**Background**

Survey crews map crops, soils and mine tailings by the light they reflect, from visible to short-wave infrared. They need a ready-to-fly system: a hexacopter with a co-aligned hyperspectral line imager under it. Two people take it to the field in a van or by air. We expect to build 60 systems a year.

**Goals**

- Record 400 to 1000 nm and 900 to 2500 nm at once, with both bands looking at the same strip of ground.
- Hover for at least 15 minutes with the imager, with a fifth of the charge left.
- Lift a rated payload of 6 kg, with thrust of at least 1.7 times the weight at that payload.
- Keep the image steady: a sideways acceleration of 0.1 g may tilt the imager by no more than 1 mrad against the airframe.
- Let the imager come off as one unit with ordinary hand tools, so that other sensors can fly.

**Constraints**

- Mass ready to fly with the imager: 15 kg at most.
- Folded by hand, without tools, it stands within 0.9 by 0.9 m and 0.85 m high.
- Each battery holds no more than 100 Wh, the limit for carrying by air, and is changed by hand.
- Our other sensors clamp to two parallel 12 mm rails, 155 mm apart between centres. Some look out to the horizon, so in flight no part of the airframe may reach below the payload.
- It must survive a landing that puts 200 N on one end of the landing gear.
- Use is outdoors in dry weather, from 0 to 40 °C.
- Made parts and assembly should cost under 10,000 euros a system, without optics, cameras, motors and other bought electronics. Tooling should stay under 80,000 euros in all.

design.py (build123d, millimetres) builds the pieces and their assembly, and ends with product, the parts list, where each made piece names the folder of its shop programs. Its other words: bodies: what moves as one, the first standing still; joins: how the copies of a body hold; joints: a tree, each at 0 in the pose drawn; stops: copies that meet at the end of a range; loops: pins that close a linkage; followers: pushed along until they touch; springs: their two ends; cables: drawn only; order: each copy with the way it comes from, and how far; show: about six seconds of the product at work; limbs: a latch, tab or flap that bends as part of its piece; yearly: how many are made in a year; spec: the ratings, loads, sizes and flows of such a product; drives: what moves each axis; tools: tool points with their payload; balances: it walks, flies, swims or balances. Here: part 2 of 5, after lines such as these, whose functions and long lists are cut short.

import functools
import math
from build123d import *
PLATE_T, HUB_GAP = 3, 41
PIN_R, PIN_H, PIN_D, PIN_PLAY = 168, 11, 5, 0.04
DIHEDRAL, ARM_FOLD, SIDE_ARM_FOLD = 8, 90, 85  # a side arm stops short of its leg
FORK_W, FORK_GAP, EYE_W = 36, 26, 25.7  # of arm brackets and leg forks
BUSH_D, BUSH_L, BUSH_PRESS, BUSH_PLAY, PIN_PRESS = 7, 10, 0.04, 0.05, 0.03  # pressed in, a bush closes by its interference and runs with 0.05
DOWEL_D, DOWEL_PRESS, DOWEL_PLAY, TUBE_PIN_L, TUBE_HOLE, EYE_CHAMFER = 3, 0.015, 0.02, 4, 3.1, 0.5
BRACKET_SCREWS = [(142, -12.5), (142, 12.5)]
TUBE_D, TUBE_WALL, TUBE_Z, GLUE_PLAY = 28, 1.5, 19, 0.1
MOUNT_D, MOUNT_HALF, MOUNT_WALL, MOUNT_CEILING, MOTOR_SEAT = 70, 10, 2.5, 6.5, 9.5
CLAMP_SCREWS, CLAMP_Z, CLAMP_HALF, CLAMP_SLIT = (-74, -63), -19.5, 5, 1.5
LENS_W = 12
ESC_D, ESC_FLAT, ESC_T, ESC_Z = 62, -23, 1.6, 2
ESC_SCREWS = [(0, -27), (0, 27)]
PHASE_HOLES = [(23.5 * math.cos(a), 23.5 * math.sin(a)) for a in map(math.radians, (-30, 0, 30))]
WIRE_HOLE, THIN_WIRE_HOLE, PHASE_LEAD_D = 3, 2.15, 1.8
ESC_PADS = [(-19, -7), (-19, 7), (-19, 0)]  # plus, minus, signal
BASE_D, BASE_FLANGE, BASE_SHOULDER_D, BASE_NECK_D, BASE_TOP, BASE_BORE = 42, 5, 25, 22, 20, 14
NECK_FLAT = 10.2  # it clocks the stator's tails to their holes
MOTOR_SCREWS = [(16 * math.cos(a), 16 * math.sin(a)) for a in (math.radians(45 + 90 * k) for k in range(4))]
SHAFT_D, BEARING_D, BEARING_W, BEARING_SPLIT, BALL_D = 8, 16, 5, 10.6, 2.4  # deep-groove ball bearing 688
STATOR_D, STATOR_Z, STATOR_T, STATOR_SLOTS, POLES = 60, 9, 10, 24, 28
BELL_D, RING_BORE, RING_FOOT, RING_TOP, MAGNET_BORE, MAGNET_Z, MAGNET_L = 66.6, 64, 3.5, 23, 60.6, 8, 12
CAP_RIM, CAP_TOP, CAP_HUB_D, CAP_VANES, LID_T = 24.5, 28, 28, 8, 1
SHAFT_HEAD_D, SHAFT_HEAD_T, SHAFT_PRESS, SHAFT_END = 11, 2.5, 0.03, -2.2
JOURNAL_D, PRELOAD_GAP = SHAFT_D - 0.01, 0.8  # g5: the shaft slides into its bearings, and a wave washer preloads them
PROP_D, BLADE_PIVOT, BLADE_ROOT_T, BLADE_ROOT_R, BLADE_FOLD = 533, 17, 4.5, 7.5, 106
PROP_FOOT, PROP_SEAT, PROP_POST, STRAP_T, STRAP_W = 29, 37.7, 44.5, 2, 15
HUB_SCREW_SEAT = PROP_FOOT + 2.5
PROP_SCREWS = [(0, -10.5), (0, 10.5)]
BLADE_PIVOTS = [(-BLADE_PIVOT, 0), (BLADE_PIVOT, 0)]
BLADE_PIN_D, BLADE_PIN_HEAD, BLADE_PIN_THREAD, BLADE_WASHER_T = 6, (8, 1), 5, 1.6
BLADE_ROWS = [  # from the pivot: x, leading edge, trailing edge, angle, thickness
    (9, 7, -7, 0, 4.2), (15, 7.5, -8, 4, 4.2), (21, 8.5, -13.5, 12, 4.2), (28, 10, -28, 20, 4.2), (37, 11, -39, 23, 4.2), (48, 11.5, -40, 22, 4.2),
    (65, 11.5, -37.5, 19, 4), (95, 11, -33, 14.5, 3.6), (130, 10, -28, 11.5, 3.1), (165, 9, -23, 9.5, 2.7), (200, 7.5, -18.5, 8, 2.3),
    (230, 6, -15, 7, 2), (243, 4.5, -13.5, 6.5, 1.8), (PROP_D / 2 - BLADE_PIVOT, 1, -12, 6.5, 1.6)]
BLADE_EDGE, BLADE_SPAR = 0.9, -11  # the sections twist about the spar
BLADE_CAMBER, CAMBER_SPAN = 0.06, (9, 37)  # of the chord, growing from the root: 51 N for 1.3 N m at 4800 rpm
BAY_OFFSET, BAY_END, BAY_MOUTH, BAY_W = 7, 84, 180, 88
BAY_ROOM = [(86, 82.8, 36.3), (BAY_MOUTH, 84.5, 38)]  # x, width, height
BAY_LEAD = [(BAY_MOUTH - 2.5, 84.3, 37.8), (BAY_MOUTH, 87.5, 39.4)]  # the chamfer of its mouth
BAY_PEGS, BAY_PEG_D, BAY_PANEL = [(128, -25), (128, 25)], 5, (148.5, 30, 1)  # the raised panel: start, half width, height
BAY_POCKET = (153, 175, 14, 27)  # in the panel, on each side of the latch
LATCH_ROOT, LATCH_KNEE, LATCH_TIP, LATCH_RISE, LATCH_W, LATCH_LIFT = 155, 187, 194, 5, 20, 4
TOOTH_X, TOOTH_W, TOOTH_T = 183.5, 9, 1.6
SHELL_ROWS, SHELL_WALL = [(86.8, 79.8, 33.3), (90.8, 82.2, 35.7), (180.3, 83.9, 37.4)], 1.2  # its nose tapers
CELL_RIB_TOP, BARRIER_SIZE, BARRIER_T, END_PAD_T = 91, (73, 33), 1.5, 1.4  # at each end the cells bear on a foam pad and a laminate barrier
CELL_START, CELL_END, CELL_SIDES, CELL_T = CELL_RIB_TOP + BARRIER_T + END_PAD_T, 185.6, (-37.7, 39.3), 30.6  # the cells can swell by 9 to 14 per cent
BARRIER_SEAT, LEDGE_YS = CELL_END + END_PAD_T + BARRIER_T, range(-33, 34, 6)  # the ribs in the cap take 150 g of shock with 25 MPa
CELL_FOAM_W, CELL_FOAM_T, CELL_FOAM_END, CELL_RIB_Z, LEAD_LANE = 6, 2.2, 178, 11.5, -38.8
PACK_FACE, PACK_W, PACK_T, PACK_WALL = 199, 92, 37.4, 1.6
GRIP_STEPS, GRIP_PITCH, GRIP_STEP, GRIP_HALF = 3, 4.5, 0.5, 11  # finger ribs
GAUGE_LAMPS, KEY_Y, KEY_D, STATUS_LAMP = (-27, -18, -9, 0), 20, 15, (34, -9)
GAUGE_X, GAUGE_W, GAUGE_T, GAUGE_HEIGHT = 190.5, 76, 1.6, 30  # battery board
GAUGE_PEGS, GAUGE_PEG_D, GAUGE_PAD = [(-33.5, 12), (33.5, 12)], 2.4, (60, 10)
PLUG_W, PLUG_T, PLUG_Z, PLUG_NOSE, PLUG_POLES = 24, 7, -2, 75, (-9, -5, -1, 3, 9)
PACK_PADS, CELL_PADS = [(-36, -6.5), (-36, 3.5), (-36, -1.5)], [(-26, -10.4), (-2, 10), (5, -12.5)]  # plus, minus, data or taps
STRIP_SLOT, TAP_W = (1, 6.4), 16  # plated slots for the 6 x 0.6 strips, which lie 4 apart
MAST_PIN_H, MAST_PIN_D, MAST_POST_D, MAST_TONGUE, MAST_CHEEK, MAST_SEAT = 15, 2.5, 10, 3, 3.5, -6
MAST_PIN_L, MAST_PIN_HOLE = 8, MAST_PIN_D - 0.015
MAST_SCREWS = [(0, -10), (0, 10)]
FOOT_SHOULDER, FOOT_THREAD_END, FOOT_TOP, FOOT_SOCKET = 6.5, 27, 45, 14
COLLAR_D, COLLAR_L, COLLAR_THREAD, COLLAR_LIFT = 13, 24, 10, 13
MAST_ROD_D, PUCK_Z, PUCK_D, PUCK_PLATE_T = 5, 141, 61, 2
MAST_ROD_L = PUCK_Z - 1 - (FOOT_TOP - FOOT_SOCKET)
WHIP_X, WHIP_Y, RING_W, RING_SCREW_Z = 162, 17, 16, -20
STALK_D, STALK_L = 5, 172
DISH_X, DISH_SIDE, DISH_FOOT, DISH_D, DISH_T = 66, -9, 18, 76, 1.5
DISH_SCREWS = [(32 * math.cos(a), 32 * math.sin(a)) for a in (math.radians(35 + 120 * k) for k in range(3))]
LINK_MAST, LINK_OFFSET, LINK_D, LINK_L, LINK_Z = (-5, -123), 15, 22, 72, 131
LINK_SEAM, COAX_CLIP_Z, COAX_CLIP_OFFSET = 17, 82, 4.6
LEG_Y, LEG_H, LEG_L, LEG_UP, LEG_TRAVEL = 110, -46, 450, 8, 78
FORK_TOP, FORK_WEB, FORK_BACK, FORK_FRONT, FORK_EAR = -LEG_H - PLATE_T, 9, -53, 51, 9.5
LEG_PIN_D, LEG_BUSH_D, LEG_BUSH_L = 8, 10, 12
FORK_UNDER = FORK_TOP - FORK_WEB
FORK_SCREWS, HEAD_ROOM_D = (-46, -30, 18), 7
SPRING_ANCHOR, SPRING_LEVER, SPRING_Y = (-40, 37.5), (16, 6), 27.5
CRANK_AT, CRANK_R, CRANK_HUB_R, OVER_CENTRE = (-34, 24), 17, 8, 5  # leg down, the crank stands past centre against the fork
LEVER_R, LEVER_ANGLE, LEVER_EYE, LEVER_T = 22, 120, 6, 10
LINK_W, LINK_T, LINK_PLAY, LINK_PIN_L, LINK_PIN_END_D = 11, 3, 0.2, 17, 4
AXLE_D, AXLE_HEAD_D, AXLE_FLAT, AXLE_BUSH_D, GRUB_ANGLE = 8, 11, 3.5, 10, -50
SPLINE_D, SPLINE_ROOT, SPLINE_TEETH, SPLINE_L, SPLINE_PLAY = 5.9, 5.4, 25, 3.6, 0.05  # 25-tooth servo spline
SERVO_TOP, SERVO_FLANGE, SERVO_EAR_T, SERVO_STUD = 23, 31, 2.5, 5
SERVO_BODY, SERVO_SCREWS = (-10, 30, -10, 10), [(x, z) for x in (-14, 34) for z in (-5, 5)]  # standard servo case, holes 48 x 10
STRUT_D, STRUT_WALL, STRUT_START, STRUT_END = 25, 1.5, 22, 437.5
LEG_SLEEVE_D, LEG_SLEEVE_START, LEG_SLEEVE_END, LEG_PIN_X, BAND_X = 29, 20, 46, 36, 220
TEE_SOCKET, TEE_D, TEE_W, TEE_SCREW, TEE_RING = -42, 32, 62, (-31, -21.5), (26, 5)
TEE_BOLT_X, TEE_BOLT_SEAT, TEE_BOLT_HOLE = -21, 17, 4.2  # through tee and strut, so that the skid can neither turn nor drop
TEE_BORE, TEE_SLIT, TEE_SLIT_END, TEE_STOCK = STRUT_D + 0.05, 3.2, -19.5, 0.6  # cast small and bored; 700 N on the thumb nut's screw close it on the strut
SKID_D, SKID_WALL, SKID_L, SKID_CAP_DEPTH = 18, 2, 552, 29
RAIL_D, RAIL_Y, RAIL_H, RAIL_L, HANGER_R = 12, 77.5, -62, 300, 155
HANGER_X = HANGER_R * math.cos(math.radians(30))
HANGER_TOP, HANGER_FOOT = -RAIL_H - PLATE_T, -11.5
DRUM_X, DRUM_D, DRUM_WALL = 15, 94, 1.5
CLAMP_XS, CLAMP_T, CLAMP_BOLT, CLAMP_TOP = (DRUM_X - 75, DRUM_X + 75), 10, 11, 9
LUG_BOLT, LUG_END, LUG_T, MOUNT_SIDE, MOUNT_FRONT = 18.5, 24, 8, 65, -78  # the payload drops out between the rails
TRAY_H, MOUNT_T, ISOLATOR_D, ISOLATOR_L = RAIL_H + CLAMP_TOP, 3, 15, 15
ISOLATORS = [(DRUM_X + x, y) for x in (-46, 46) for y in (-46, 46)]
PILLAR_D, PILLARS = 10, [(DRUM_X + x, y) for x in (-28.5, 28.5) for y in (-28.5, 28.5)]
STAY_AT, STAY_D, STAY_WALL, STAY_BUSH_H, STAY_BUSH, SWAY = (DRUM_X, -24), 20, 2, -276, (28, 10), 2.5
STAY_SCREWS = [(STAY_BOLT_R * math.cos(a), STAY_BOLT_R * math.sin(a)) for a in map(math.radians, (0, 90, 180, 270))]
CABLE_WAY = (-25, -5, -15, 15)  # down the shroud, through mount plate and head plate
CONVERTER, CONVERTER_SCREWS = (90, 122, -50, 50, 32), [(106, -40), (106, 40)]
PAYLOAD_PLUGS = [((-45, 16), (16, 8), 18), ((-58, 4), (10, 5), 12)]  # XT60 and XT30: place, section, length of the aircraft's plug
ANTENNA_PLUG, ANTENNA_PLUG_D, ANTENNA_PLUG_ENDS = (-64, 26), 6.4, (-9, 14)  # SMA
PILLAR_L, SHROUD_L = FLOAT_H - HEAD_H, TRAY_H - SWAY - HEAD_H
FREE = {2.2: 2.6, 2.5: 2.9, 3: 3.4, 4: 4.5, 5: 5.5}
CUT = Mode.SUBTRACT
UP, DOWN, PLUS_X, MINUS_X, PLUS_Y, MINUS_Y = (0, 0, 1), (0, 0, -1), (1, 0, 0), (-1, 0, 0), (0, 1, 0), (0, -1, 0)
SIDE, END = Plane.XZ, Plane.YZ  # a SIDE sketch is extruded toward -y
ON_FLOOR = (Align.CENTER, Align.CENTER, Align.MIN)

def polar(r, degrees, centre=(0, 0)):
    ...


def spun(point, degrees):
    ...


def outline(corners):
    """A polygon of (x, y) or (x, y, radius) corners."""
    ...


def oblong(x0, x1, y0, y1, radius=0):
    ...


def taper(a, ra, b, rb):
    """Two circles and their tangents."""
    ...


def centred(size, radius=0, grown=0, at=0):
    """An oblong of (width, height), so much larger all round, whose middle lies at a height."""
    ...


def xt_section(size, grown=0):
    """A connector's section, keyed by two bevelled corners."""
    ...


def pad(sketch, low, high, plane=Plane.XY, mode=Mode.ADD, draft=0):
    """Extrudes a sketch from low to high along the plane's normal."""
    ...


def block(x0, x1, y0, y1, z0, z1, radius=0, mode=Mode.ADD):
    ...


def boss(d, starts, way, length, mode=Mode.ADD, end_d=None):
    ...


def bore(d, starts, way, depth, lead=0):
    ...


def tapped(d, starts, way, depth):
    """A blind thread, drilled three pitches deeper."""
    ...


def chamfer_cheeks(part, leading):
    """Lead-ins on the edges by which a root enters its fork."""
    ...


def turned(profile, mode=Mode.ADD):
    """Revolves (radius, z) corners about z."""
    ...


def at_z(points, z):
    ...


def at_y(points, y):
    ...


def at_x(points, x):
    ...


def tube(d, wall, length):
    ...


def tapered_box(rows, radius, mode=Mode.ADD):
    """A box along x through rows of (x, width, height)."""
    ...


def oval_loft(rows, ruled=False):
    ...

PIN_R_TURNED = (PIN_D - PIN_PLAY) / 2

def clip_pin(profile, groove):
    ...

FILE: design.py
def make_esc_board():
    with BuildPart() as part:
        Cylinder(ESC_D / 2, ESC_T, align=ON_FLOOR)
        block(-ESC_D, ESC_FLAT, -ESC_D, ESC_D, 0, ESC_T, mode=CUT)
        bore(2.7, at_z(ESC_SCREWS, 0), UP, ESC_T)
        bore(WIRE_HOLE, at_z(ESC_PADS[:2], 0), UP, ESC_T)
        bore(THIN_WIRE_HOLE, at_z(PHASE_HOLES, 0), UP, ESC_T)
    return part.part


COVER_POST_TOP = ESC_Z - ESC_T


def make_mount_cover():
    floor, rim = 1 - MOUNT_HALF, MOUNT_D / 2 - MOUNT_WALL - 0.3
    with BuildPart() as part:
        turned([(0, floor), (rim - 6, floor), (rim - 5, floor - 0.9), (rim, floor - 0.9), (rim, floor + 2.4), (rim - 1.5, floor + 2.4), (rim - 1.5, floor + 1.2), (0, floor + 1.2)])
        boss(7.4, at_z(ESC_SCREWS, floor + 1), UP, COVER_POST_TOP - floor - 1)
        bore(4.8, at_z(ESC_SCREWS, -MOUNT_HALF), UP, MOUNT_HALF + COVER_POST_TOP - 2)
        bore(FREE[2.2], at_z(ESC_SCREWS, -MOUNT_HALF), UP, MOUNT_HALF)
        for y in range(-18, 19, 6):  # cooling slots
            reach = math.sqrt(23 ** 2 - y ** 2) // 1
            block(-reach, reach, y - 1.3, y + 1.3, -MOUNT_HALF, floor + 3, 1.2, CUT)
        block(MOUNT_D / 2 - 5.3, MOUNT_D, -LENS_W / 2 - 0.3, LENS_W / 2 + 0.3, -MOUNT_HALF, 0, mode=CUT)
    return part.part


def make_lamp_lens():
    with BuildPart() as part:
        pad(oblong(MOUNT_D / 2 - 4.6, MOUNT_D / 2 + 2, 0.05 - LENS_W / 2, LENS_W / 2 - 0.05), 0, -MOUNT_HALF, draft=-1)
        Cylinder(MOUNT_D / 2 + 0.2, 3 * MOUNT_HALF, mode=Mode.INTERSECT)
        block(0, MOUNT_D / 2 - 2.6, -LENS_W, LENS_W, 2 - MOUNT_HALF, 0, mode=CUT)
    return part.part


# ================================================================ motor
BASE_OUTSIDE = [(BASE_NECK_D / 2 - 0.5, BASE_TOP), (BASE_NECK_D / 2, BASE_TOP - 0.5), (BASE_NECK_D / 2, STATOR_Z), (BASE_SHOULDER_D / 2, STATOR_Z),
                (BASE_SHOULDER_D / 2, BASE_FLANGE), (BASE_D / 2, BASE_FLANGE), (BASE_D / 2, 0)]
SEAT_R = (BEARING_D - 0.01) / 2  # M7
BASE_UPPER_SEAT = [(SEAT_R + 0.3, BASE_TOP), (SEAT_R, BASE_TOP - 0.3), (SEAT_R, BASE_TOP - BEARING_W), (BASE_BORE / 2, BASE_TOP - BEARING_W)]
BASE_LOWER_SEAT = [(r, BASE_TOP - z) for r, z in BASE_UPPER_SEAT]


def make_motor_base():
    with BuildPart() as part:
        turned([*BASE_OUTSIDE, *BASE_LOWER_SEAT, *BASE_UPPER_SEAT[::-1]])
        block(NECK_FLAT, BASE_D, -BASE_D, BASE_D, STATOR_Z, BASE_TOP, mode=CUT)
        bore(3, at_z(MOTOR_SCREWS, 0), UP, BASE_FLANGE)
    return part.part


def make_stator():
    """Laminations on a spoked carrier, with one coil on each tooth."""
    with BuildPart() as part:
        with BuildSketch(Plane.XY.offset(STATOR_Z)):
            Circle(STATOR_D / 2)
            Circle(BASE_NECK_D / 2 + 0.02, mode=CUT)
            add(oblong(NECK_FLAT + 0.02, BASE_SHOULDER_D / 2, -5, 5))
            with PolarLocations(STATOR_D / 2 - 3.5, STATOR_SLOTS, 180 / STATOR_SLOTS):
                Rectangle(9, 1.4, mode=CUT)
            with PolarLocations(16.3, 6):
                Circle(2.8, mode=CUT)
        extrude(amount=STATOR_T)
        with Locations((0, 0, STATOR_Z + STATOR_T / 2)), PolarLocations(25.2, STATOR_SLOTS):
            Box(6.4, 4.2, STATOR_T + 5)
    return part.part


SHAFT_GROOVE = (-0.72, 0.75, 6)  # DIN 6799 size 6
SHAFT_PROFILE = [(JOURNAL_D / 2 - 0.4, SHAFT_END), (JOURNAL_D / 2, SHAFT_END + 0.4), (JOURNAL_D / 2, BASE_TOP + 0.3), ((SHAFT_D + SHAFT_PRESS) / 2, BASE_TOP + PRELOAD_GAP),
                 ((SHAFT_D + SHAFT_PRESS) / 2, CAP_TOP), (SHAFT_HEAD_D / 2, CAP_TOP), (SHAFT_HEAD_D / 2, CAP_TOP + SHAFT_HEAD_T)]


def make_motor_shaft():
    start, width, d = SHAFT_GROOVE
    with BuildPart() as part:
        turned([(0, SHAFT_END), *SHAFT_PROFILE, (0, CAP_TOP + SHAFT_HEAD_T)])
        turned([(d / 2, start), (SHAFT_D, start), (SHAFT_D, start + width), (d / 2, start + width)], CUT)
    return part.part


def make_flux_ring():
    with BuildPart() as part:
        turned([(RING_BORE / 2, RING_FOOT), (BELL_D / 2, RING_FOOT), (BELL_D / 2, RING_TOP), (RING_BORE / 2 + 0.3, RING_TOP), (RING_BORE / 2, RING_TOP - 0.3)])
    return part.part


def make_magnet_ring():
    with BuildPart() as part:
        with BuildSketch(Plane.XY.offset(MAGNET_Z)):
            Circle(RING_BORE / 2 - 0.03)
            Circle(MAGNET_BORE / 2, mode=CUT)
            with PolarLocations(MAGNET_BORE / 2, POLES):
                Rectangle(2.2, 1, mode=CUT)
        extrude(amount=MAGNET_L)
    return part.part


def make_bell_cap():
    """Its spokes stand up as the vanes of a fan."""
    spigot, inner = RING_BORE / 2 - 0.02, MAGNET_BORE / 2 - 0.3
    with BuildPart() as part:
        turned([(0, BASE_TOP + PRELOAD_GAP), (BEARING_SPLIT / 2, BASE_TOP + PRELOAD_GAP), (BEARING_SPLIT / 2, RING_TOP), (inner, RING_TOP), (inner, BASE_TOP), (spigot, BASE_TOP), (spigot, RING_TOP),
                (BELL_D / 2, RING_TOP), (BELL_D / 2, CAP_TOP), (0, CAP_TOP)])
        with BuildSketch() as gaps:
            Circle(BELL_D / 2 + 8)
            Circle(CAP_HUB_D / 2, mode=CUT)
            with PolarLocations(BELL_D / 2, CAP_VANES):
                Rectangle(BELL_D, 4, mode=CUT)
            fillet([v for v in gaps.vertices() if math.hypot(v.X, v.Y) < CAP_HUB_D], 2.2)
        extrude(Plane.XY.offset(CAP_RIM) * gaps.sketch, amount=CAP_TOP - CAP_RIM, mode=CUT)
        with BuildSketch() as windows:
            add(gaps.sketch)
            Circle(inner - 1, mode=Mode.INTERSECT)
            fillet([v for v in windows.vertices() if math.hypot(v.X, v.Y) > inner - 2], 2.2)
        extrude(Plane.XY.offset(RING_TOP) * windows.sketch, amount=CAP_RIM - RING_TOP, mode=CUT)
        bore(SHAFT_D, [(0, 0, CAP_TOP)], DOWN, CAP_TOP - BASE_TOP, lead=0.4)
        bore(3, at_z(PROP_SCREWS, CAP_TOP), DOWN, CAP_TOP - RING_TOP)
    return part.part


def make_fan_lid():
    with BuildPart() as part:
        boss(BELL_D, [(0, 0, 0)], UP, LID_T)
        bore(SHAFT_HEAD_D + 0.3, [(0, 0, 0)], UP, LID_T)
        bore(FREE[3], at_z(PROP_SCREWS, 0), UP, LID_T)
    return part.part


# ================================================================ propeller
HUB_POST, BLADE_PIN_SEAT = (6.5, 6.5), PROP_FOOT + BLADE_PIN_HEAD[1] + 0.2


def make_blade_hub():
    with BuildPart() as part:
        with BuildSketch(Plane.XY.offset(PROP_FOOT)) as plan:
            Circle(CAP_HUB_D / 2 + 1)
            SlotCenterToCenter(2 * BLADE_PIVOT, STRAP_W)
            fillet([v for v in plan.vertices() if 10 < abs(v.X) < BLADE_PIVOT - 1 and abs(v.Y) > 5], 4.5)
        extrude(amount=PROP_SEAT - PROP_FOOT)
        block(-HUB_POST[0], HUB_POST[0], -HUB_POST[1], HUB_POST[1], PROP_SEAT, PROP_POST, 1)
        bore(SHAFT_HEAD_D + 0.06, [(0, 0, PROP_FOOT)], UP, 2, lead=0.3)
        bore(FREE[3], at_z(PROP_SCREWS, PROP_SEAT), DOWN, PROP_SEAT - PROP_FOOT)
        bore(6, at_z(PROP_SCREWS, PROP_SEAT), DOWN, PROP_SEAT - HUB_SCREW_SEAT)
        bore(BLADE_PIN_D, at_z(BLADE_PIVOTS, PROP_FOOT), UP, PROP_SEAT - PROP_FOOT)
        bore(BLADE_PIN_HEAD[0] + 0.5, at_z(BLADE_PIVOTS, PROP_FOOT), UP, BLADE_PIN_SEAT - PROP_FOOT)
    return part.part


BLADE_PIN_R, BLADE_PIN_END = (BLADE_PIN_D + PIN_PRESS) / 2, BLADE_PIN_SEAT - BLADE_PIN_HEAD[1]
BLADE_PIN_PROFILE = [(BLADE_PIN_R - 0.3, PROP_POST), (BLADE_PIN_R, PROP_POST - 0.6), (BLADE_PIN_R, BLADE_PIN_SEAT), (BLADE_PIN_HEAD[0] / 2, BLADE_PIN_SEAT), (BLADE_PIN_HEAD[0] / 2, BLADE_PIN_END)]


def make_blade_pin():
    """Pressed through the hub from below. It is solid and has no shoulder where it leaves the hub: a blade's 890 N bend it with 160 MPa, even without the strap"""
    with BuildPart() as part:
        turned([(0, PROP_POST), *BLADE_PIN_PROFILE, (0, BLADE_PIN_END)])
        tapped(3, [(0, 0, PROP_POST)], DOWN, BLADE_PIN_THREAD)
    return part.part


def make_blade_strap():
    """Clamped on the tops of the two pins, it shares the blades' pull from the first turn."""
    with BuildPart() as part:
        pad(taper(BLADE_PIVOTS[0], 6.5, BLADE_PIVOTS[1], 6.5), 0, STRAP_T)
        bore(3.2, at_z(BLADE_PIVOTS, 0), UP, STRAP_T)
    return part.part


def airfoil(row, sense, u, side):
    """The point at u of the chord (0 leads), on the upper (1) or lower (-1) face or on the mean line (0)."""
    x, lead, trail, angle, thick = row
    chord, slope = lead - trail, math.tan(math.radians(angle))
    y = lead - u * chord
    half = (thick - BLADE_EDGE * 0.55) / 2 * 2.6 * math.sqrt(u) * (1 - u) + BLADE_EDGE / 2 * u ** 0.5
    start, full = CAMBER_SPAN
    camber = BLADE_CAMBER * min((x - start) / (full - start), 1) * chord * 4 * u * (1 - u)
    return Vector(x, sense * y, slope * (y - BLADE_SPAR) + camber + side * half)


def blade(sense):
    steps = [1, 0.8, 0.6, 0.42, 0.27, 0.15, 0.07, 0.02]
    with BuildPart() as part:
        sections = []
        for row in BLADE_ROWS:
            points = [airfoil(row, sense, u, 1) for u in steps] + [airfoil(row, sense, 0, 0)] + [airfoil(row, sense, u, -1) for u in steps[::-1]]
            sections.append(Face(Wire([Edge.make_spline(points, parameters=list(range(len(points)))), Edge.make_line(points[-1], points[0])])))
        loft(sections)
        for way in (1, -1):
            pad(outline([(-BLADE_ROOT_R, -BLADE_ROOT_R, 7), (13, -BLADE_ROOT_R, 2), (13, BLADE_ROOT_R, 2), (-BLADE_ROOT_R, BLADE_ROOT_R, 7)]), 0, way * BLADE_ROOT_T / 2, draft=1)
        bore(BLADE_PIN_D + 0.2, [(0, 0, -BLADE_ROOT_T / 2)], UP, BLADE_ROOT_T, lead=0.3)
    return part.part


def make_blade_ccw():
    return blade(1)


def make_blade_cw():
    with BuildPart() as part:
        add(blade(1))
        mirror(about=Plane.XZ, mode=Mode.REPLACE)
    return part.part


# ================================================================ batteries
BAY_ROOF, BAY_TOP = BAY_ROOM[1][2] / 2, HUB_GAP / 2 + BAY_PANEL[2]
LATCH_UNDER = [(BAY_LEAD[0][0], BAY_ROOF), (LATCH_KNEE, BAY_ROOF), (LATCH_TIP, BAY_ROOF + LATCH_RISE)]


def bay_room():
    with BuildPart() as part:
        tapered_box(BAY_LEAD, 2)
        block(LATCH_ROOT, BAY_MOUTH, -LATCH_W / 2 - 1.5, LATCH_W / 2 + 1.5, BAY_ROOF - 0.3, BAY_TOP, mode=CUT)
        tapered_box(BAY_ROOM, 2)
        pad(centred((PLUG_W, PLUG_T), 1, 1, PLUG_Z), BAY_ROOM[0][0], BAY_END - 1, END, draft=1)
    return part.part


def make_battery_bay():
    half, (panel, panel_side, _) = HUB_GAP / 2, BAY_PANEL
    with BuildPart() as part:
        for way in (1, -1):
            pad(outline([(BAY_END, -BAY_W / 2, 2), (BAY_MOUTH - 3, -BAY_W / 2), (BAY_MOUTH - 3, -PACK_W / 2), (BAY_MOUTH, -PACK_W / 2), (BAY_MOUTH, PACK_W / 2),
                         (BAY_MOUTH - 3, PACK_W / 2), (BAY_MOUTH - 3, BAY_W / 2), (BAY_END, BAY_W / 2, 2)]), 0, way * half, draft=0.7)
            boss(BAY_PEG_D, at_z(BAY_PEGS, way * half), (0, 0, way), 2, end_d=BAY_PEG_D - 0.2)
        block(panel, BAY_MOUTH - 1, -panel_side, panel_side, half, BAY_TOP, 3)
        add(bay_room(), mode=CUT)
        upper = [(LATCH_TIP, BAY_TOP + LATCH_RISE), (LATCH_TIP - 1, BAY_TOP + LATCH_RISE), (LATCH_KNEE - 1, BAY_TOP), (LATCH_UNDER[0][0], BAY_TOP)]
        pad(outline(LATCH_UNDER + upper), -LATCH_W / 2, LATCH_W / 2, SIDE)  # the latch tongue: 7 N under its lip frees the pack
        for side in (1, -1):
            block(*BAY_POCKET[:2], side * BAY_POCKET[2], side * BAY_POCKET[3], half, BAY_TOP, 2, CUT)
            block(LATCH_ROOT, BAY_MOUTH + 1, side * LATCH_W / 2, side * (LATCH_W / 2 + 1.5), BAY_ROOF - 1, BAY_TOP, mode=CUT)
        block(BAY_MOUTH - 1, TOOTH_X + 0.2, -TOOTH_W / 2 - 0.5, TOOTH_W / 2 + 0.5, BAY_ROOF - 1, BAY_TOP, mode=CUT)
    return part.part


SHELL_FLOOR = SHELL_ROWS[0][0] + SHELL_WALL


def shell_room():
    """The hollow of the shell, less the two ribs under the cells' barrier."""
    with BuildPart() as part:
        tapered_box([(max(x, SHELL_FLOOR), w - 2 * SHELL_WALL, h - 2 * SHELL_WALL) for x, w, h in SHELL_ROWS], 1.2)
        pad(centred((PLUG_W, PLUG_T), 0, 0.1, PLUG_Z), SHELL_ROWS[0][0], SHELL_FLOOR, END)
        for side in (1, -1):
            pad(centred((68, SHELL_WALL), at=side * CELL_RIB_Z), SHELL_FLOOR, CELL_RIB_TOP, END, CUT, draft=1)
    return part.part


def make_battery_shell():
    with BuildPart() as part:
        tapered_box(SHELL_ROWS, 2.4)
        add(shell_room(), mode=CUT)
    return part.part


PACK_RIM, PACK_INSIDE = SHELL_ROWS[-1][0], PACK_FACE - PACK_WALL
PACK_RIB = SHELL_ROWS[-1][1] / 2 - SHELL_WALL - 0.15


def cap_room():
    """The hollow of the battery cap, less its ribs and bosses."""
    w, h = PACK_W - 2 * PACK_WALL, PACK_T - 2 * PACK_WALL
    with BuildPart() as part:
        tapered_box([(PACK_RIM, w, h), (PACK_INSIDE, w - 0.6, h - 0.6)], 1.2)
        for side in (1, -1):
            pad(oblong(side * (PACK_RIB - 0.5) - 0.5, side * (PACK_RIB - 0.5) + 0.5, -PACK_T, PACK_T), PACK_RIM, PACK_INSIDE, END, CUT, draft=-0.6)
            for y in LEDGE_YS:
                pad(Pos(y, side * (GAUGE_HEIGHT / 2 + 2.35)) * centred((1, 4)), BARRIER_SEAT, PACK_INSIDE, END, CUT, draft=-0.6)
        boss(3.6, at_x(GAUGE_PEGS, GAUGE_X + GAUGE_T), PLUS_X, PACK_INSIDE - GAUGE_X - GAUGE_T, CUT, 3.8)
        boss(GAUGE_PEG_D - 0.4, at_x(GAUGE_PEGS, GAUGE_X), PLUS_X, GAUGE_T, CUT, GAUGE_PEG_D)
    return part.part


GRIP_END = TOOTH_X + GRIP_STEPS * GRIP_PITCH


def make_battery_cap():
    with BuildPart() as part:
        tapered_box([(PACK_RIM, PACK_W - 0.1, PACK_T - 0.1), (TOOTH_X, PACK_W, PACK_T), (PACK_FACE, PACK_W - 0.6, PACK_T - 0.6)], 2.6)
        chamfer(part.faces().sort_by(Axis.X)[-1].edges(), 0.8)
        pad(outline([(PACK_RIM + 0.2, PACK_T / 2 - 0.2), (TOOTH_X, PACK_T / 2 - 0.2), (TOOTH_X, PACK_T / 2 + TOOTH_T), (TOOTH_X - 0.4, PACK_T / 2 + TOOTH_T)]), -TOOTH_W / 2, TOOTH_W / 2, SIDE)
        steps = [(TOOTH_X + (k + end) * GRIP_PITCH, PACK_W / 2 + (k + 0.8 + 0.2 * end) * GRIP_STEP) for k in range(GRIP_STEPS) for end in (0, 1)]
        for side in (1, -1):
            pad(outline([(x, side * y) for x, y in [(TOOTH_X, PACK_W / 2 - 1), *steps, (GRIP_END, PACK_W / 2 - 1)]]), -GRIP_HALF, GRIP_HALF)
        add(cap_room(), mode=CUT)
        for side in (1, -1):  # tongues that locate the cap in the shell for welding
            block(PACK_RIM - 2, PACK_RIM, side * PACK_RIB, side * (PACK_RIB - 1), -12, 12)
        for y in GAUGE_LAMPS:
            pad(oblong(y - 1.2, y + 1.2, -3, 3, 1), PACK_INSIDE, PACK_FACE, END, CUT)
        bore(KEY_D + 0.4, [(PACK_INSIDE, KEY_Y, 0)], PLUS_X, PACK_WALL)
        bore(7, at_x([STATUS_LAMP], PACK_INSIDE), PLUS_X, PACK_WALL)
    return part.part


def make_gauge_lens():
    y, z = STATUS_LAMP
    with BuildPart() as part:
        pad(outline([(GAUGE_LAMPS[0] - 2.5, z - 5), (y + 4, z - 5), (y + 4, z + 4), (y - 4, z + 4), (y - 7, z + 0.6), (11, z + 0.6), (3, 4), (GAUGE_LAMPS[0] - 2.5, 4)]), PACK_INSIDE - 2.5, PACK_INSIDE, END)
        for lamp in GAUGE_LAMPS:
            pad(oblong(lamp - 1.05, lamp + 1.05, -2.85, 2.85, 0.9), PACK_INSIDE, PACK_FACE, END)
        boss(6.7, [(PACK_INSIDE, y, z)], PLUS_X, PACK_WALL)
    return part.part


def make_battery_board():
    with BuildPart() as part:
        block(-GAUGE_W / 2, GAUGE_W / 2, -GAUGE_HEIGHT / 2, GAUGE_HEIGHT / 2, 0, GAUGE_T)
        bore(GAUGE_PEG_D + 0.1, at_z(GAUGE_PEGS, 0), UP, GAUGE_T)
        with BuildSketch():
            with Locations(*PACK_PADS[:2], *CELL_PADS[:2]):
                SlotOverall(*STRIP_SLOT[::-1], rotation=90)
        extrude(amount=GAUGE_T, mode=CUT)
    return part.part


def cell_end(thick):
    """It covers the end of the cells, and lets their two strips and their taps through."""
    (width, height), middle = BARRIER_SIZE, sum(CELL_SIDES) / 2
    with BuildPart() as part:
        block(middle - width / 2, middle + width / 2, -height / 2, height / 2, 0, thick, 2)
        with BuildSketch():
            with Locations(*CELL_PADS[:2]):
                SlotOverall(STRIP_SLOT[1] + 1.6, 2.2, rotation=90)
            with Locations(CELL_PADS[2]):
                SlotOverall(TAP_W + 2, 2.2)
        extrude(amount=thick, mode=CUT)
    return part.part


def make_cell_barrier():
    return cell_end(BARRIER_T)


def make_end_pad():
    return cell_end(END_PAD_T)


def make_board_pad():
    """It holds the board on the barrier while the strips are soldered, and then on the cap's pegs."""
    with BuildPart() as part:
        pad(centred(GAUGE_PAD, 2), 0, GAUGE_X - BARRIER_SEAT)
    return part.part


def make_cell_pack():
    """Six pouch cells, stacked."""
    with BuildPart() as part:
        block(CELL_START, CELL_END, *CELL_SIDES, -CELL_T / 2, CELL_T / 2, 3)
    return part.part


def make_cell_foam():
    """It holds the cells by their edges and leaves their faces free to swell."""
    y0, y1 = CELL_SIDES
    with BuildPart() as part:
        block(CELL_START, CELL_FOAM_END, y0, y1, 0, CELL_FOAM_T, 3)
        block(CELL_START + CELL_FOAM_W, CELL_FOAM_END - CELL_FOAM_W, y0 + CELL_FOAM_W, y1 - CELL_FOAM_W, 0, CELL_FOAM_T, 3, CUT)
    return part.part


PLUG_BACK, SOCKET_FACE = SHELL_FLOOR + 1.5, PLUG_NOSE - 0.8


def make_battery_plug():
    """Its spring contacts lie deep in five slots, out of a finger's or a tool's reach, and press on the socket's blades."""
    with BuildPart() as part:
        pad(centred((PLUG_W, PLUG_T), at=PLUG_Z), PLUG_NOSE, SHELL_FLOOR, END)
        chamfer(part.faces().sort_by(Axis.X)[0].edges(), 0.5)
        pad(centred((PLUG_W, PLUG_T), 0, 1.5, PLUG_Z), SHELL_FLOOR, PLUG_BACK, END)
        for y in PLUG_POLES:
            block(PLUG_NOSE, PLUG_NOSE + 8, y - 0.39, y + 0.39, PLUG_Z - 2.8, PLUG_Z + 2.8, mode=CUT)
    return part.part


def make_battery_socket():
    """Its blades stand at the far end of the bay; it stays 0.8 short of the plug, so that the pack always reaches its latch."""
    with BuildPart() as part:
        pad(centred((PLUG_W, PLUG_T), 0, 1, PLUG_Z), SOCKET_FACE - 10, SOCKET_FACE, END)
        for y in PLUG_POLES:
            block(SOCKET_FACE, PLUG_NOSE + 7, y - 0.4, y + 0.4, PLUG_Z - 2.5, PLUG_Z + 2.5)
    return part.part


def make_battery_key():
    with BuildPart() as part:
        block(-6, 6, -6, 6, 0, 4)
        top = PACK_FACE - GAUGE_X - GAUGE_T
        turned([(0, 4), (KEY_D / 2, 4), (KEY_D / 2, top), (5.5, top), (5.5, top - 0.6), (4.5, top - 0.6), (4.5, top + 0.2), (0, top + 0.2)])
    return part.part


# ================================================================ GNSS masts
MAST_FLANGE = 6 - MAST_PIN_H

def make_mast_base():
    with BuildPart() as part:
        block(-COLLAR_D / 2, COLLAR_D / 2, MAST_SCREWS[0][1] - 4.5, MAST_SCREWS[1][1] + 4.5, -MAST_PIN_H, MAST_FLANGE, 4)
        boss(COLLAR_D - 0.4, [(0, 0, MAST_FLANGE)], UP, MAST_SEAT - MAST_FLANGE)
        boss(MAST_POST_D, [(0, 0, MAST_SEAT)], UP, MAST_CHEEK - MAST_SEAT)
        block(-COLLAR_D, COLLAR_D, -MAST_TONGUE / 2 - 0.05, MAST_TONGUE / 2 + 0.05, -MAST_POST_D / 2, MAST_CHEEK, mode=CUT)
        bore(MAST_PIN_HOLE, [(0, -MAST_POST_D / 2, 0)], PLUS_Y, MAST_POST_D)
        bore(2.5, at_z(MAST_SCREWS, -MAST_PIN_H), UP, MAST_PIN_H + MAST_FLANGE)
    return part.part


FOOT_PROFILE = [(3.5, FOOT_TOP), (4, FOOT_TOP - 6), (4, FOOT_THREAD_END + 1), (MAST_POST_D / 2, FOOT_THREAD_END), (MAST_POST_D / 2, -MAST_POST_D / 2)]


def make_mast_foot():
    r = MAST_POST_D / 2
    with BuildPart() as part:
        turned([(0, FOOT_TOP), *FOOT_PROFILE, (0, -r)])
        for side in (1, -1):
            block(-r, r, side * MAST_TONGUE / 2, side * r, -r, FOOT_SHOULDER, mode=CUT)
        with BuildSketch(SIDE):  # one corner is rounded, so that it folds one way only
            Rectangle(r, r, align=(Align.MIN, Align.MAX))
            Circle(r, mode=CUT)
        extrude(amount=r, both=True, mode=CUT)
        bore(MAST_PIN_D + 0.05, [(0, -r, 0)], PLUS_Y, 2 * r)
        bore(MAST_ROD_D + GLUE_PLAY, [(0, 0, FOOT_TOP)], DOWN, FOOT_SOCKET)
    return part.part


COLLAR_BORE = [(MAST_POST_D / 2 + 0.35, MAST_SEAT), (MAST_POST_D / 2 + 0.05, MAST_SEAT + 0.3), (MAST_POST_D / 2 + 0.05, MAST_SEAT + COLLAR_L - COLLAR_THREAD)]


def make_mast_collar():
    top = MAST_SEAT + COLLAR_L
    with BuildPart() as part:
        turned([*COLLAR_BORE, (MAST_POST_D / 2, top - COLLAR_THREAD), (MAST_POST_D / 2, top), (COLLAR_D / 2, top), (COLLAR_D / 2, MAST_SEAT)])
    return part.part


def make_mast_rod():
    return tube(MAST_ROD_D, 0, MAST_ROD_L)


def make_puck_plate():
    with BuildPart() as part:
        turned([(0, 0), (PUCK_D / 2, 0), (PUCK_D / 2, -PUCK_PLATE_T), (7, -PUCK_PLATE_T), (4.2, -5), (4.2, -10), (0, -10)])
        bore(MAST_ROD_D + 0.2, [(0, 0, -10)], UP, 9, lead=0.4)
        bore(15, [(*polar(20, 60 * k), 0) for k in range(6)], DOWN, PUCK_PLATE_T)
    return part.part


def make_gnss_puck():
    with BuildPart() as part:
        turned([(0, 0), (PUCK_D / 2, 0), (PUCK_D / 2, 9, 5), (18, 13, 20), (0, 13)])
    return part.part


# ================================================================ antennas
DISH_SOCKET = Pos(0, DISH_SIDE, 0) * Rot(0, DIHEDRAL, 0) * Pos(0, 0, DISH_FOOT)


def clamp_ring(lug, socket=False):
    """A slit ring round an arm tube; its screw lies below, and one lug is as long as asked."""
    with BuildPart() as part:
        boss(TUBE_D + 6, [(-RING_W / 2, 0, 0)], PLUS_X, RING_W)
        pad(oblong(-RING_W / 2, RING_W / 2, RING_SCREW_Z - 5, -8, 2), -lug, CLAMP_HALF, SIDE)
        if socket:
            upright = Vector(UP).rotate(Axis.Y, DIHEDRAL)
            boss(13, [DISH_SOCKET.position - upright * 10], upright, 24, end_d=11)
            bore(STALK_D + 0.2, [DISH_SOCKET.position], upright, 15)
        bore(TUBE_D + GLUE_PLAY, [(-RING_W / 2, 0, 0)], PLUS_X, RING_W, lead=0.5)
        block(-RING_W, RING_W, -CLAMP_SLIT / 2, CLAMP_SLIT / 2, RING_SCREW_Z - 6, 0, mode=CUT)
        bore(FREE[3], [(0, -CLAMP_HALF, RING_SCREW_Z)], PLUS_Y, 30)
    return part.part


def make_antenna_clamp():
    return clamp_ring(WHIP_Y + 0.5)


def make_blade_antenna():
    with BuildPart() as part:
        pad(outline([(-9, RING_SCREW_Z + 7, 5), (9, RING_SCREW_Z + 7, 5), (8, -92, 7), (-8, -92, 7)]), -WHIP_Y - 7.5, -WHIP_Y - 0.5, SIDE)
        bore(FREE[3], [(0, 0, RING_SCREW_Z)], PLUS_Y, 30)
    return part.part


def make_stalk_clamp():
    return clamp_ring(CLAMP_HALF, socket=True)


def make_antenna_stalk():
    with BuildPart() as part:
        Cylinder(STALK_D / 2, STALK_L, align=ON_FLOOR)
        tapped(3, [(0, 0, STALK_L)], DOWN, 8)
    return part.part


def make_ground_plane():
    with BuildPart() as part:
        Cylinder(DISH_D / 2, DISH_T, align=ON_FLOOR)
        bore(FREE[3], at_z(DISH_SCREWS + [(0, 0)], 0), UP, DISH_T)
    return part.part


def make_imager_antenna():
    with BuildPart() as part:
        turned([(4, 0), (DISH_D / 2 - 2, 0), (DISH_D / 2 - 2, 2.5), (27, 2.5), (25, 15, 6), (0, 15), (0, 3), (4, 3)])
        bore(FREE[3], at_z(DISH_SCREWS, 0), UP, 2.5)
    return part.part


def make_link_clip():
    with BuildPart() as part:
        pad(taper((0, 0), STALK_D / 2 + 1.8, (LINK_OFFSET, 0), LINK_D / 2 + 1.2), 0, 14)
        bore(STALK_D + 0.2, [(0, 0, 0)], UP, 14)
        bore(LINK_D + 0.2, [(LINK_OFFSET, 0, 14)], DOWN, 12.5)
        bore(LINK_D - 5, [(LINK_OFFSET, 0, 0)], UP, 14)
    return part.part


def make_link_antenna():
    with BuildPart() as part:
        turned([(0, -6), (3, -6), (3, 0), (LINK_D / 2, 0), (LINK_D / 2, LINK_L, 4), (0, LINK_L)])
        turned([(LINK_D / 2 - 0.5, LINK_SEAM), (LINK_D, LINK_SEAM), (LINK_D, LINK_SEAM + 1), (LINK_D / 2 - 0.5, LINK_SEAM + 1)], CUT)
    return part.part


def make_coax_clip():
    with BuildPart() as part:
        pad(taper((0, 0), STALK_D / 2 + 1.2, (COAX_CLIP_OFFSET, 0), 2.2), 0, 3)
        bore(STALK_D, [(0, 0, 0)], UP, 3)
        bore(2, [(COAX_CLIP_OFFSET, 0, 0)], UP, 3)
    return part.part


# ================================================================ legs
def bearing_to(start, end):
    return math.degrees(math.atan2(end[1] - start[1], end[0] - start[0]))


LEVER_PIN_AT, LEVER_PIN_DOWN = polar(LEVER_R, LEVER_ANGLE + LEG_UP), polar(LEVER_R, LEVER_ANGLE + LEG_UP - LEG_TRAVEL)
CRANK_DOWN = bearing_to(CRANK_AT, LEVER_PIN_DOWN) + OVER_CENTRE
LINK_CENTRES, LEVER_SPAN = math.dist(polar(CRANK_R, CRANK_DOWN, CRANK_AT), LEVER_PIN_DOWN), math.dist(CRANK_AT, LEVER_PIN_AT)
CRANK_UP = bearing_to(CRANK_AT, LEVER_PIN_AT) - math.degrees(math.acos((CRANK_R ** 2 + LEVER_SPAN ** 2 - LINK_CENTRES ** 2) / (2 * CRANK_R * LEVER_SPAN)))
CRANK_PIN_AT, CRANK_TRAVEL = polar(CRANK_R, CRANK_UP, CRANK_AT), round(CRANK_DOWN - CRANK_UP, 1)
SERVO_HOLES = [(CRANK_AT[0] + x, CRANK_AT[1] + z) for x, z in SERVO_SCREWS]
FORK_TOE, FORK_HEADS = (HANGER_R - LEG_Y, 0), [(x - LEG_Y, y) for x, y in BRACKET_SCREWS]


def make_leg_fork():
    """Its cheeks carry leg and crank, so that a landing's 1.8 kN in the links stays in it; its toe is screwed to the arm's bracket."""
    half, cheek = FORK_W / 2, (FORK_W - FORK_GAP) / 2
    with BuildPart() as part:
        with BuildSketch(SIDE):
            add(outline([(FORK_BACK, FORK_TOP), (FORK_BACK, 14, 4), polar(FORK_EAR, -112), (FORK_EAR, 0), (FORK_EAR, FORK_UNDER, 4.2), (FORK_FRONT, FORK_UNDER, 2), (FORK_FRONT, FORK_TOP)]))
            Circle(FORK_EAR)
        extrude(amount=half, both=True)
        block(FORK_BACK, FORK_FRONT - 10, -FORK_GAP / 2, FORK_GAP / 2, -FORK_EAR, FORK_UNDER, mode=CUT)
        bore(LEG_PIN_D, [(0, half, 0)], MINUS_Y, FORK_W, lead=0.3)
        for y, way in ((half, MINUS_Y), (-half, PLUS_Y)):
            bore(AXLE_BUSH_D, at_y([CRANK_AT], y), way, cheek, lead=0.3)
            bore(4, at_y(SERVO_HOLES, y), way, cheek)
            bore(4, at_y([SPRING_ANCHOR], y), way, 12)
        for d, places in ((4, [(x, 0) for x in FORK_SCREWS]), (FREE[4], [FORK_TOE]), (HEAD_ROOM_D, FORK_HEADS)):
            bore(d, at_z(places, FORK_TOP), DOWN, FORK_WEB)
    return part.part


LEG_PIN_GROOVE, LEG_PIN_R = (FORK_W + 0.1, 0.75, 6), (LEG_PIN_D - PIN_PLAY) / 2  # DIN 6799 size 6
LEG_PIN_PROFILE = [(LEG_PIN_R - 0.5, FORK_W + 2.6), (LEG_PIN_R, FORK_W + 2.1), (LEG_PIN_R, 0), (5.5, 0), (5.5, -1.5)]


def make_leg_pin():
    return clip_pin(LEG_PIN_PROFILE, LEG_PIN_GROOVE)


LEVER_PLACE = polar(LEVER_R, LEVER_ANGLE)


def make_leg_root():
    half, eye = EYE_W / 2, FORK_EAR - 0.5
    with BuildPart() as part:
        with BuildSketch(SIDE) as body:
            Circle(eye)
            add(outline([(0, -eye), (LEG_SLEEVE_START, -LEG_SLEEVE_D / 2), (LEG_SLEEVE_START, LEG_SLEEVE_D / 2), (0, eye)]))
        extrude(amount=half, both=True)
        chamfer_cheeks(part, lambda middle: middle.X < LEG_SLEEVE_START - 1)
        with BuildSketch(SIDE) as lever:
            add(body.sketch_local)
            add(taper((0, 0), eye, LEVER_PLACE, LEVER_EYE))
            fillet(lever.vertices().sort_by_distance((3, 9, 0))[0], 4.2)
        extrude(amount=LEVER_T / 2, both=True)
        boss(LEG_SLEEVE_D, [(LEG_SLEEVE_START, 0, 0)], PLUS_X, LEG_SLEEVE_END - LEG_SLEEVE_START)
        bore(STRUT_D + GLUE_PLAY, [(LEG_SLEEVE_END, 0, 0)], MINUS_X, LEG_SLEEVE_END - STRUT_START, lead=0.5)
        bore(BUSH_D, at_y([LEVER_PLACE], LEVER_T / 2), MINUS_Y, LEVER_T, lead=0.3)
        for y, way in ((half, MINUS_Y), (-half, PLUS_Y)):
            bore(LEG_BUSH_D, [(0, y, 0)], way, EYE_W, lead=0.3)
            bore(4, at_y([SPRING_LEVER], y), way, 10)
        bore(DOWEL_D - DOWEL_PRESS, [(LEG_PIN_X, 0, LEG_SLEEVE_D / 2)], DOWN, TUBE_PIN_L)
    return part.part


SPACER_L = SERVO_FLANGE - FORK_W / 2


def make_servo_case():
    """About its output, whose face is z = 0; the case lies above."""
    x0, x1, y0, y1 = SERVO_BODY
    flange = SERVO_FLANGE - SERVO_TOP
    with BuildPart() as part:
        block(x0, x1, y0, y1, 2, 40, 1.5)
        boss(14, [(0, 0, 0)], UP, 2)
        block(x0 - 7.5, x1 + 7.5, y0 + 0.5, y1 - 0.5, flange, flange + SERVO_EAR_T, 1.5)
        for z in range(15, 31, 3):  # cooling ribs
            for side in (1, -1):
                block(x0 + 2, x1 - 2, side * (y1 - 0.8), side * y1, z, z + 1.5, mode=CUT)
        bore(FREE[4], at_z(SERVO_SCREWS, flange), UP, SERVO_EAR_T)
        bore(SPLINE_D + 0.1, [(0, 0, 0)], UP, 10)
    return part.part


def spline_corners(play=0):
    return [polar(((SPLINE_ROOT if k % 2 else SPLINE_D) + play) / 2, 180 * k / SPLINE_TEETH) for k in range(2 * SPLINE_TEETH)]


def make_servo_output():
    with BuildPart() as part:
        boss(SPLINE_D, [(0, 0, 0)], UP, 9.9)
        pad(outline(spline_corners()), -SPLINE_L, 0)
    return part.part


AXLE_R, AXLE_END, AXLE_SHOULDER, AXLE_TOP = (AXLE_D - PIN_PLAY) / 2, -FORK_W / 2, FORK_W / 2 + 0.3, SERVO_TOP - 0.3
AXLE_PROFILE = [(AXLE_R - 0.5, AXLE_END), (AXLE_R, AXLE_END + 0.5), (AXLE_R, AXLE_SHOULDER), (AXLE_HEAD_D / 2, AXLE_SHOULDER), (AXLE_HEAD_D / 2, AXLE_TOP)]
AXLE_PILOT, AXLE_BROACH, AXLE_FLAT_L = 5.5, 4, 8


def make_crank_axle():
    """Its head takes the servo's spline, which gives it torque and nothing else"""
    with BuildPart() as part:
        turned([(0, AXLE_END), *AXLE_PROFILE, (0, AXLE_TOP)])
        block(AXLE_FLAT, AXLE_D, -AXLE_D, AXLE_D, -AXLE_FLAT_L / 2, AXLE_FLAT_L / 2, mode=CUT)
        bore(SPLINE_ROOT, [(0, 0, AXLE_TOP)], DOWN, AXLE_PILOT)
        pad(outline(spline_corners(SPLINE_PLAY)), AXLE_TOP - AXLE_BROACH, AXLE_TOP, mode=CUT)
    return part.part


NOSE_R = 4
CRANK_NOSE = spun((CRANK_R, FORK_UNDER - CRANK_AT[1] - NOSE_R), -CRANK_DOWN)
GRUB_AT = polar(CRANK_HUB_R, GRUB_ANGLE)


def make_crank():
    """Its nose is the stop"""
    with BuildPart() as part:
        with BuildSketch():
            add(taper((0, 0), CRANK_HUB_R, (CRANK_R, 0), LEVER_EYE))
            add(taper((0, 0), CRANK_HUB_R, CRANK_NOSE, NOSE_R))
            add(taper((CRANK_R, 0), LEVER_EYE, CRANK_NOSE, NOSE_R))
        extrude(amount=LEVER_T)
        bore(AXLE_D, [(0, 0, LEVER_T)], DOWN, LEVER_T, lead=0.3)
        bore(BUSH_D, [(CRANK_R, 0, LEVER_T)], DOWN, LEVER_T, lead=0.3)
        bore(4, [(0, 0, LEVER_T / 2)], (*GRUB_AT, 0), CRANK_HUB_R + 4)
    return part.part


LINK_EYES = [(0, 0), (LINK_CENTRES, 0)]


def make_leg_link():
    """Two of them on two pressed pins make one link"""
    with BuildPart() as part:
        pad(taper(LINK_EYES[0], LINK_W / 2, LINK_EYES[1], LINK_W / 2), 0, LINK_T)
        bore(LINK_PIN_END_D - PIN_PRESS, at_z(LINK_EYES, 0), UP, LINK_T, lead=0.3)
    return part.part


LINK_SHOULDER = LEVER_T / 2 + LINK_PLAY
LINK_PIN_PROFILE = [(LINK_PIN_END_D / 2 - 0.3, LINK_PIN_L / 2), (LINK_PIN_END_D / 2, LINK_PIN_L / 2 - 0.3), (LINK_PIN_END_D / 2, LINK_SHOULDER), (PIN_R_TURNED, LINK_SHOULDER)]


def make_link_pin():
    """The links are pressed on against its shoulders, which keep their side play"""
    with BuildPart() as part:
        turned([(0, LINK_PIN_L / 2), *LINK_PIN_PROFILE, *((r, -z) for r, z in LINK_PIN_PROFILE[::-1]), (0, -LINK_PIN_L / 2)])
    return part.part


SPRING_ENDS = [SPRING_ANCHOR, spun(SPRING_LEVER, LEG_UP)]
SPRING_D, SPRING_WIRE, SPRING_COILS, SPRING_NECK = 11, 1.5, 23, 2.8
SPRING_HOOK = (SPRING_NECK + SPRING_WIRE) / 2  # each hook lies behind its pin's neck, and the spring's lengths run to the middle of the hooks' wire
SPRING_L = round(math.dist(*SPRING_ENDS) + 2 * SPRING_HOOK, 1)
SPRING_FREE = 52  # it pulls with 33 N, and carries two fifths of the raised leg's weight


def make_leg_spring():
    return tube(SPRING_D, SPRING_WIRE, SPRING_L)


STRUT_PIN, STRUT_BOLT = LEG_PIN_X - STRUT_START, LEG_L + TEE_BOLT_X - STRUT_START


def make_leg_strut():
    with BuildPart() as part:
        add(tube(STRUT_D, STRUT_WALL, STRUT_END - STRUT_START))
        bore(TUBE_HOLE, [(0, 0, STRUT_PIN)], MINUS_X, STRUT_D)
        bore(TEE_BOLT_HOLE, [(0, -STRUT_D, STRUT_BOLT)], PLUS_Y, 2 * STRUT_D)
    return part.part


def make_leg_band():
    with BuildPart() as part:
        turned([(STRUT_D / 2 + 0.1, -5), (STRUT_D / 2 + 1.2, -5), (STRUT_D / 2 + 2, -3), (STRUT_D / 2 + 2, 3), (STRUT_D / 2 + 1.2, 5), (STRUT_D / 2 + 0.1, 5)])
    return part.part


def tee_cores(stock=0):
    """The hollows for skid and strut."""
    with BuildPart() as part:
        boss(SKID_D + 0.3, [(0, -TEE_W / 2, 0)], PLUS_Y, TEE_W)
        boss(TEE_BORE - 2 * stock, [(TEE_SOCKET, 0, 0)], PLUS_X, STRUT_END - LEG_L - TEE_SOCKET)
    return part.part


def make_skid_tee(machined=True):
    """About the middle of the skid, which lies along y; the strut comes from -x."""
    x, z = TEE_SCREW
    with BuildPart() as part:
        boss(SKID_D + 5.5, [(0, -TEE_W / 2, 0)], PLUS_Y, TEE_W)
        for side in (1, -1):
            boss(TEE_RING[0], [(0, side * TEE_W / 2, 0)], (0, -side, 0), TEE_RING[1])
        oval_loft([*((at, TEE_D, TEE_D) for at in (TEE_SOCKET, -34, -26)), (-13, 33, 30), (-6, 38, 23.5), (0, 44, 20)])
        pad(outline([(x - 8, -9), (x - 8, z - 5, 3), (x + 8, z - 5, 3), (-5, -9)]), -CLAMP_HALF - 1, CLAMP_HALF + 1, SIDE)  # the lug runs on as a rib round the slit's end
        boss(10, [(TEE_BOLT_X, -TEE_BOLT_SEAT, 0)], PLUS_Y, 2 * TEE_BOLT_SEAT)
        add(tee_cores(0 if machined else TEE_STOCK), mode=CUT)
        if machined:
            bore(TEE_BORE, [(TEE_SOCKET, 0, 0)], PLUS_X, 1, lead=0.5)
            bore(TEE_BOLT_HOLE, [(TEE_BOLT_X, -TEE_BOLT_SEAT, 0)], PLUS_Y, 2 * TEE_BOLT_SEAT)
            pad(tee_slit(), z - 6, 0, mode=CUT)
            bore(FREE[4], [(x, -10, z)], PLUS_Y, 20)
    return part.part


def tee_slit():
    return taper((TEE_SOCKET - TEE_SLIT, 0), TEE_SLIT / 2, (TEE_SLIT_END - TEE_SLIT / 2, 0), TEE_SLIT / 2)


THUMB_PROFILE = [(4.5, 0), (4.5, 5), (9, 5), (9, 13)]


def make_thumb_nut():
    with BuildPart() as part:
        turned([(2, 0), *THUMB_PROFILE, (2, 13)])
    return part.part


def make_skid():
    return tube(SKID_D, SKID_WALL, SKID_L)


SKID_CAP_PROFILE = [(0, 34), (13.5, 34, 5), (14.5, 23), (15.5, 22, 1), (15.5, 11, 1), (14, 9), (11.5, 6), (11, 0)]


def make_skid_cap():
    with BuildPart() as part:
        turned([*SKID_CAP_PROFILE, (SKID_D / 2 + 0.4, 0), (SKID_D / 2 - 0.15, 1), (SKID_D / 2 - 0.15, SKID_CAP_DEPTH), (0, SKID_CAP_DEPTH)])
    return part.part


# ================================================================ rails and imager mount
def make_rail():
    with BuildPart() as part:
        add(tube(RAIL_D, 1, RAIL_L))
        bore(FREE[4], [(-RAIL_D, 0, RAIL_L / 2 + side * HANGER_X) for side in (1, -1)], PLUS_X, 2 * RAIL_D)
    return part.part


HANGER_PROFILE = [(8, HANGER_TOP), (8, 12), (9, 10), (9, HANGER_FOOT)]


def make_rail_hanger():
    """About its rail, which lies along x and is bonded with epoxy in the bare cross bore"""
    with BuildPart() as part:
        turned([(FREE[4] / 2, HANGER_TOP), *HANGER_PROFILE, (FREE[4] / 2, HANGER_FOOT)])
        bore(RAIL_D + GLUE_PLAY, [(-10, 0, 0)], PLUS_X, 20)
    return part.part


LUG_UNDER = CLAMP_TOP + MOUNT_T


def make_rail_clamp():
    """About its rail. It is slit on the outer side, the mount plate hangs under its lug, and both screws are driven from below."""
    jaw, top = -CLAMP_BOLT - 4, LUG_UNDER + LUG_T
    with BuildPart() as part:
        pad(outline([(jaw, -9, 1), (9, -9, 8), (9, LUG_UNDER, 3.2), (LUG_END, LUG_UNDER), (LUG_END, top, 1), (5, top, 3), (-5, CLAMP_TOP, 4), (jaw, CLAMP_TOP, 1)]), -CLAMP_T / 2, CLAMP_T / 2)
        bore(RAIL_D + 0.05, [(0, 0, CLAMP_T / 2)], DOWN, CLAMP_T)
        block(jaw, 0, -1.6, 1.6, -CLAMP_T / 2, CLAMP_T / 2, mode=CUT)
        bore(FREE[3], [(-CLAMP_BOLT, 0, 0)], MINUS_Y, 9)
        bore(3, [(-CLAMP_BOLT, 0, 0)], PLUS_Y, CLAMP_TOP)
        bore(4, [(LUG_BOLT, LUG_UNDER, 0)], PLUS_Y, LUG_T)
    return part.part


STAY_PLACES = [(STAY_AT[0] + x, STAY_AT[1] + y) for x, y in STAY_SCREWS]
LUG_PLACES = [(x, side * (RAIL_Y - LUG_BOLT)) for side in (1, -1) for x in CLAMP_XS]


def make_mount_plate():
    rear = CLAMP_XS[1]
    half = [(MOUNT_FRONT, MOUNT_SIDE, 6), (rear + 8, MOUNT_SIDE, 4), (rear + 14, 52, 6), (CONVERTER[1], 50, 4)]
    with BuildPart() as part:
        pad(outline(half + [(x, -y, r) for x, y, r in half[::-1]]), 0, MOUNT_T)
        bore(PILLAR_D + 2 * SWAY, at_z(PILLARS, 0), UP, MOUNT_T)
        block(*CABLE_WAY, 0, MOUNT_T, 6, CUT)
        block(DRUM_X - 12, DRUM_X + 16, 12, 40, 0, MOUNT_T, 10, CUT)
        block(72, 86, -30, 30, 0, MOUNT_T, 6, CUT)
        block(-72, -50, -38, -8, 0, MOUNT_T, 6, CUT)
        for at, size, _ in PAYLOAD_PLUGS:
            pad(Pos(at) * Rot(0, 0, 90) * xt_section(size, 0.1), 0, MOUNT_T, mode=CUT)
        bore(ANTENNA_PLUG_D + 0.2, at_z([ANTENNA_PLUG], 0), UP, MOUNT_T)
        bore(FREE[3], at_z(CONVERTER_SCREWS, 0), UP, MOUNT_T)
        bore(FREE[4], at_z(ISOLATORS + LUG_PLACES + STAY_PLACES, 0), UP, MOUNT_T)
    return part.part


def make_floating_plate():
    with BuildPart() as part:
        block(DRUM_X - 54, DRUM_X + 54, -54, 54, 0, MOUNT_T, 8)
        bore(54, [(DRUM_X, 0, 0)], UP, MOUNT_T)
        bore(FREE[4], at_z(ISOLATORS + PILLARS, 0), UP, MOUNT_T)
    return part.part


def make_pillar():
    with BuildPart() as part:
        Cylinder(PILLAR_D / 2, PILLAR_L, align=ON_FLOOR)
        tapped(4, [(0, 0, 0)], UP, 10)
        tapped(4, [(0, 0, PILLAR_L)], DOWN, 10)
    return part.part


STAY_SPIGOT_R = STAY_D / 2 - STAY_WALL - GLUE_PLAY
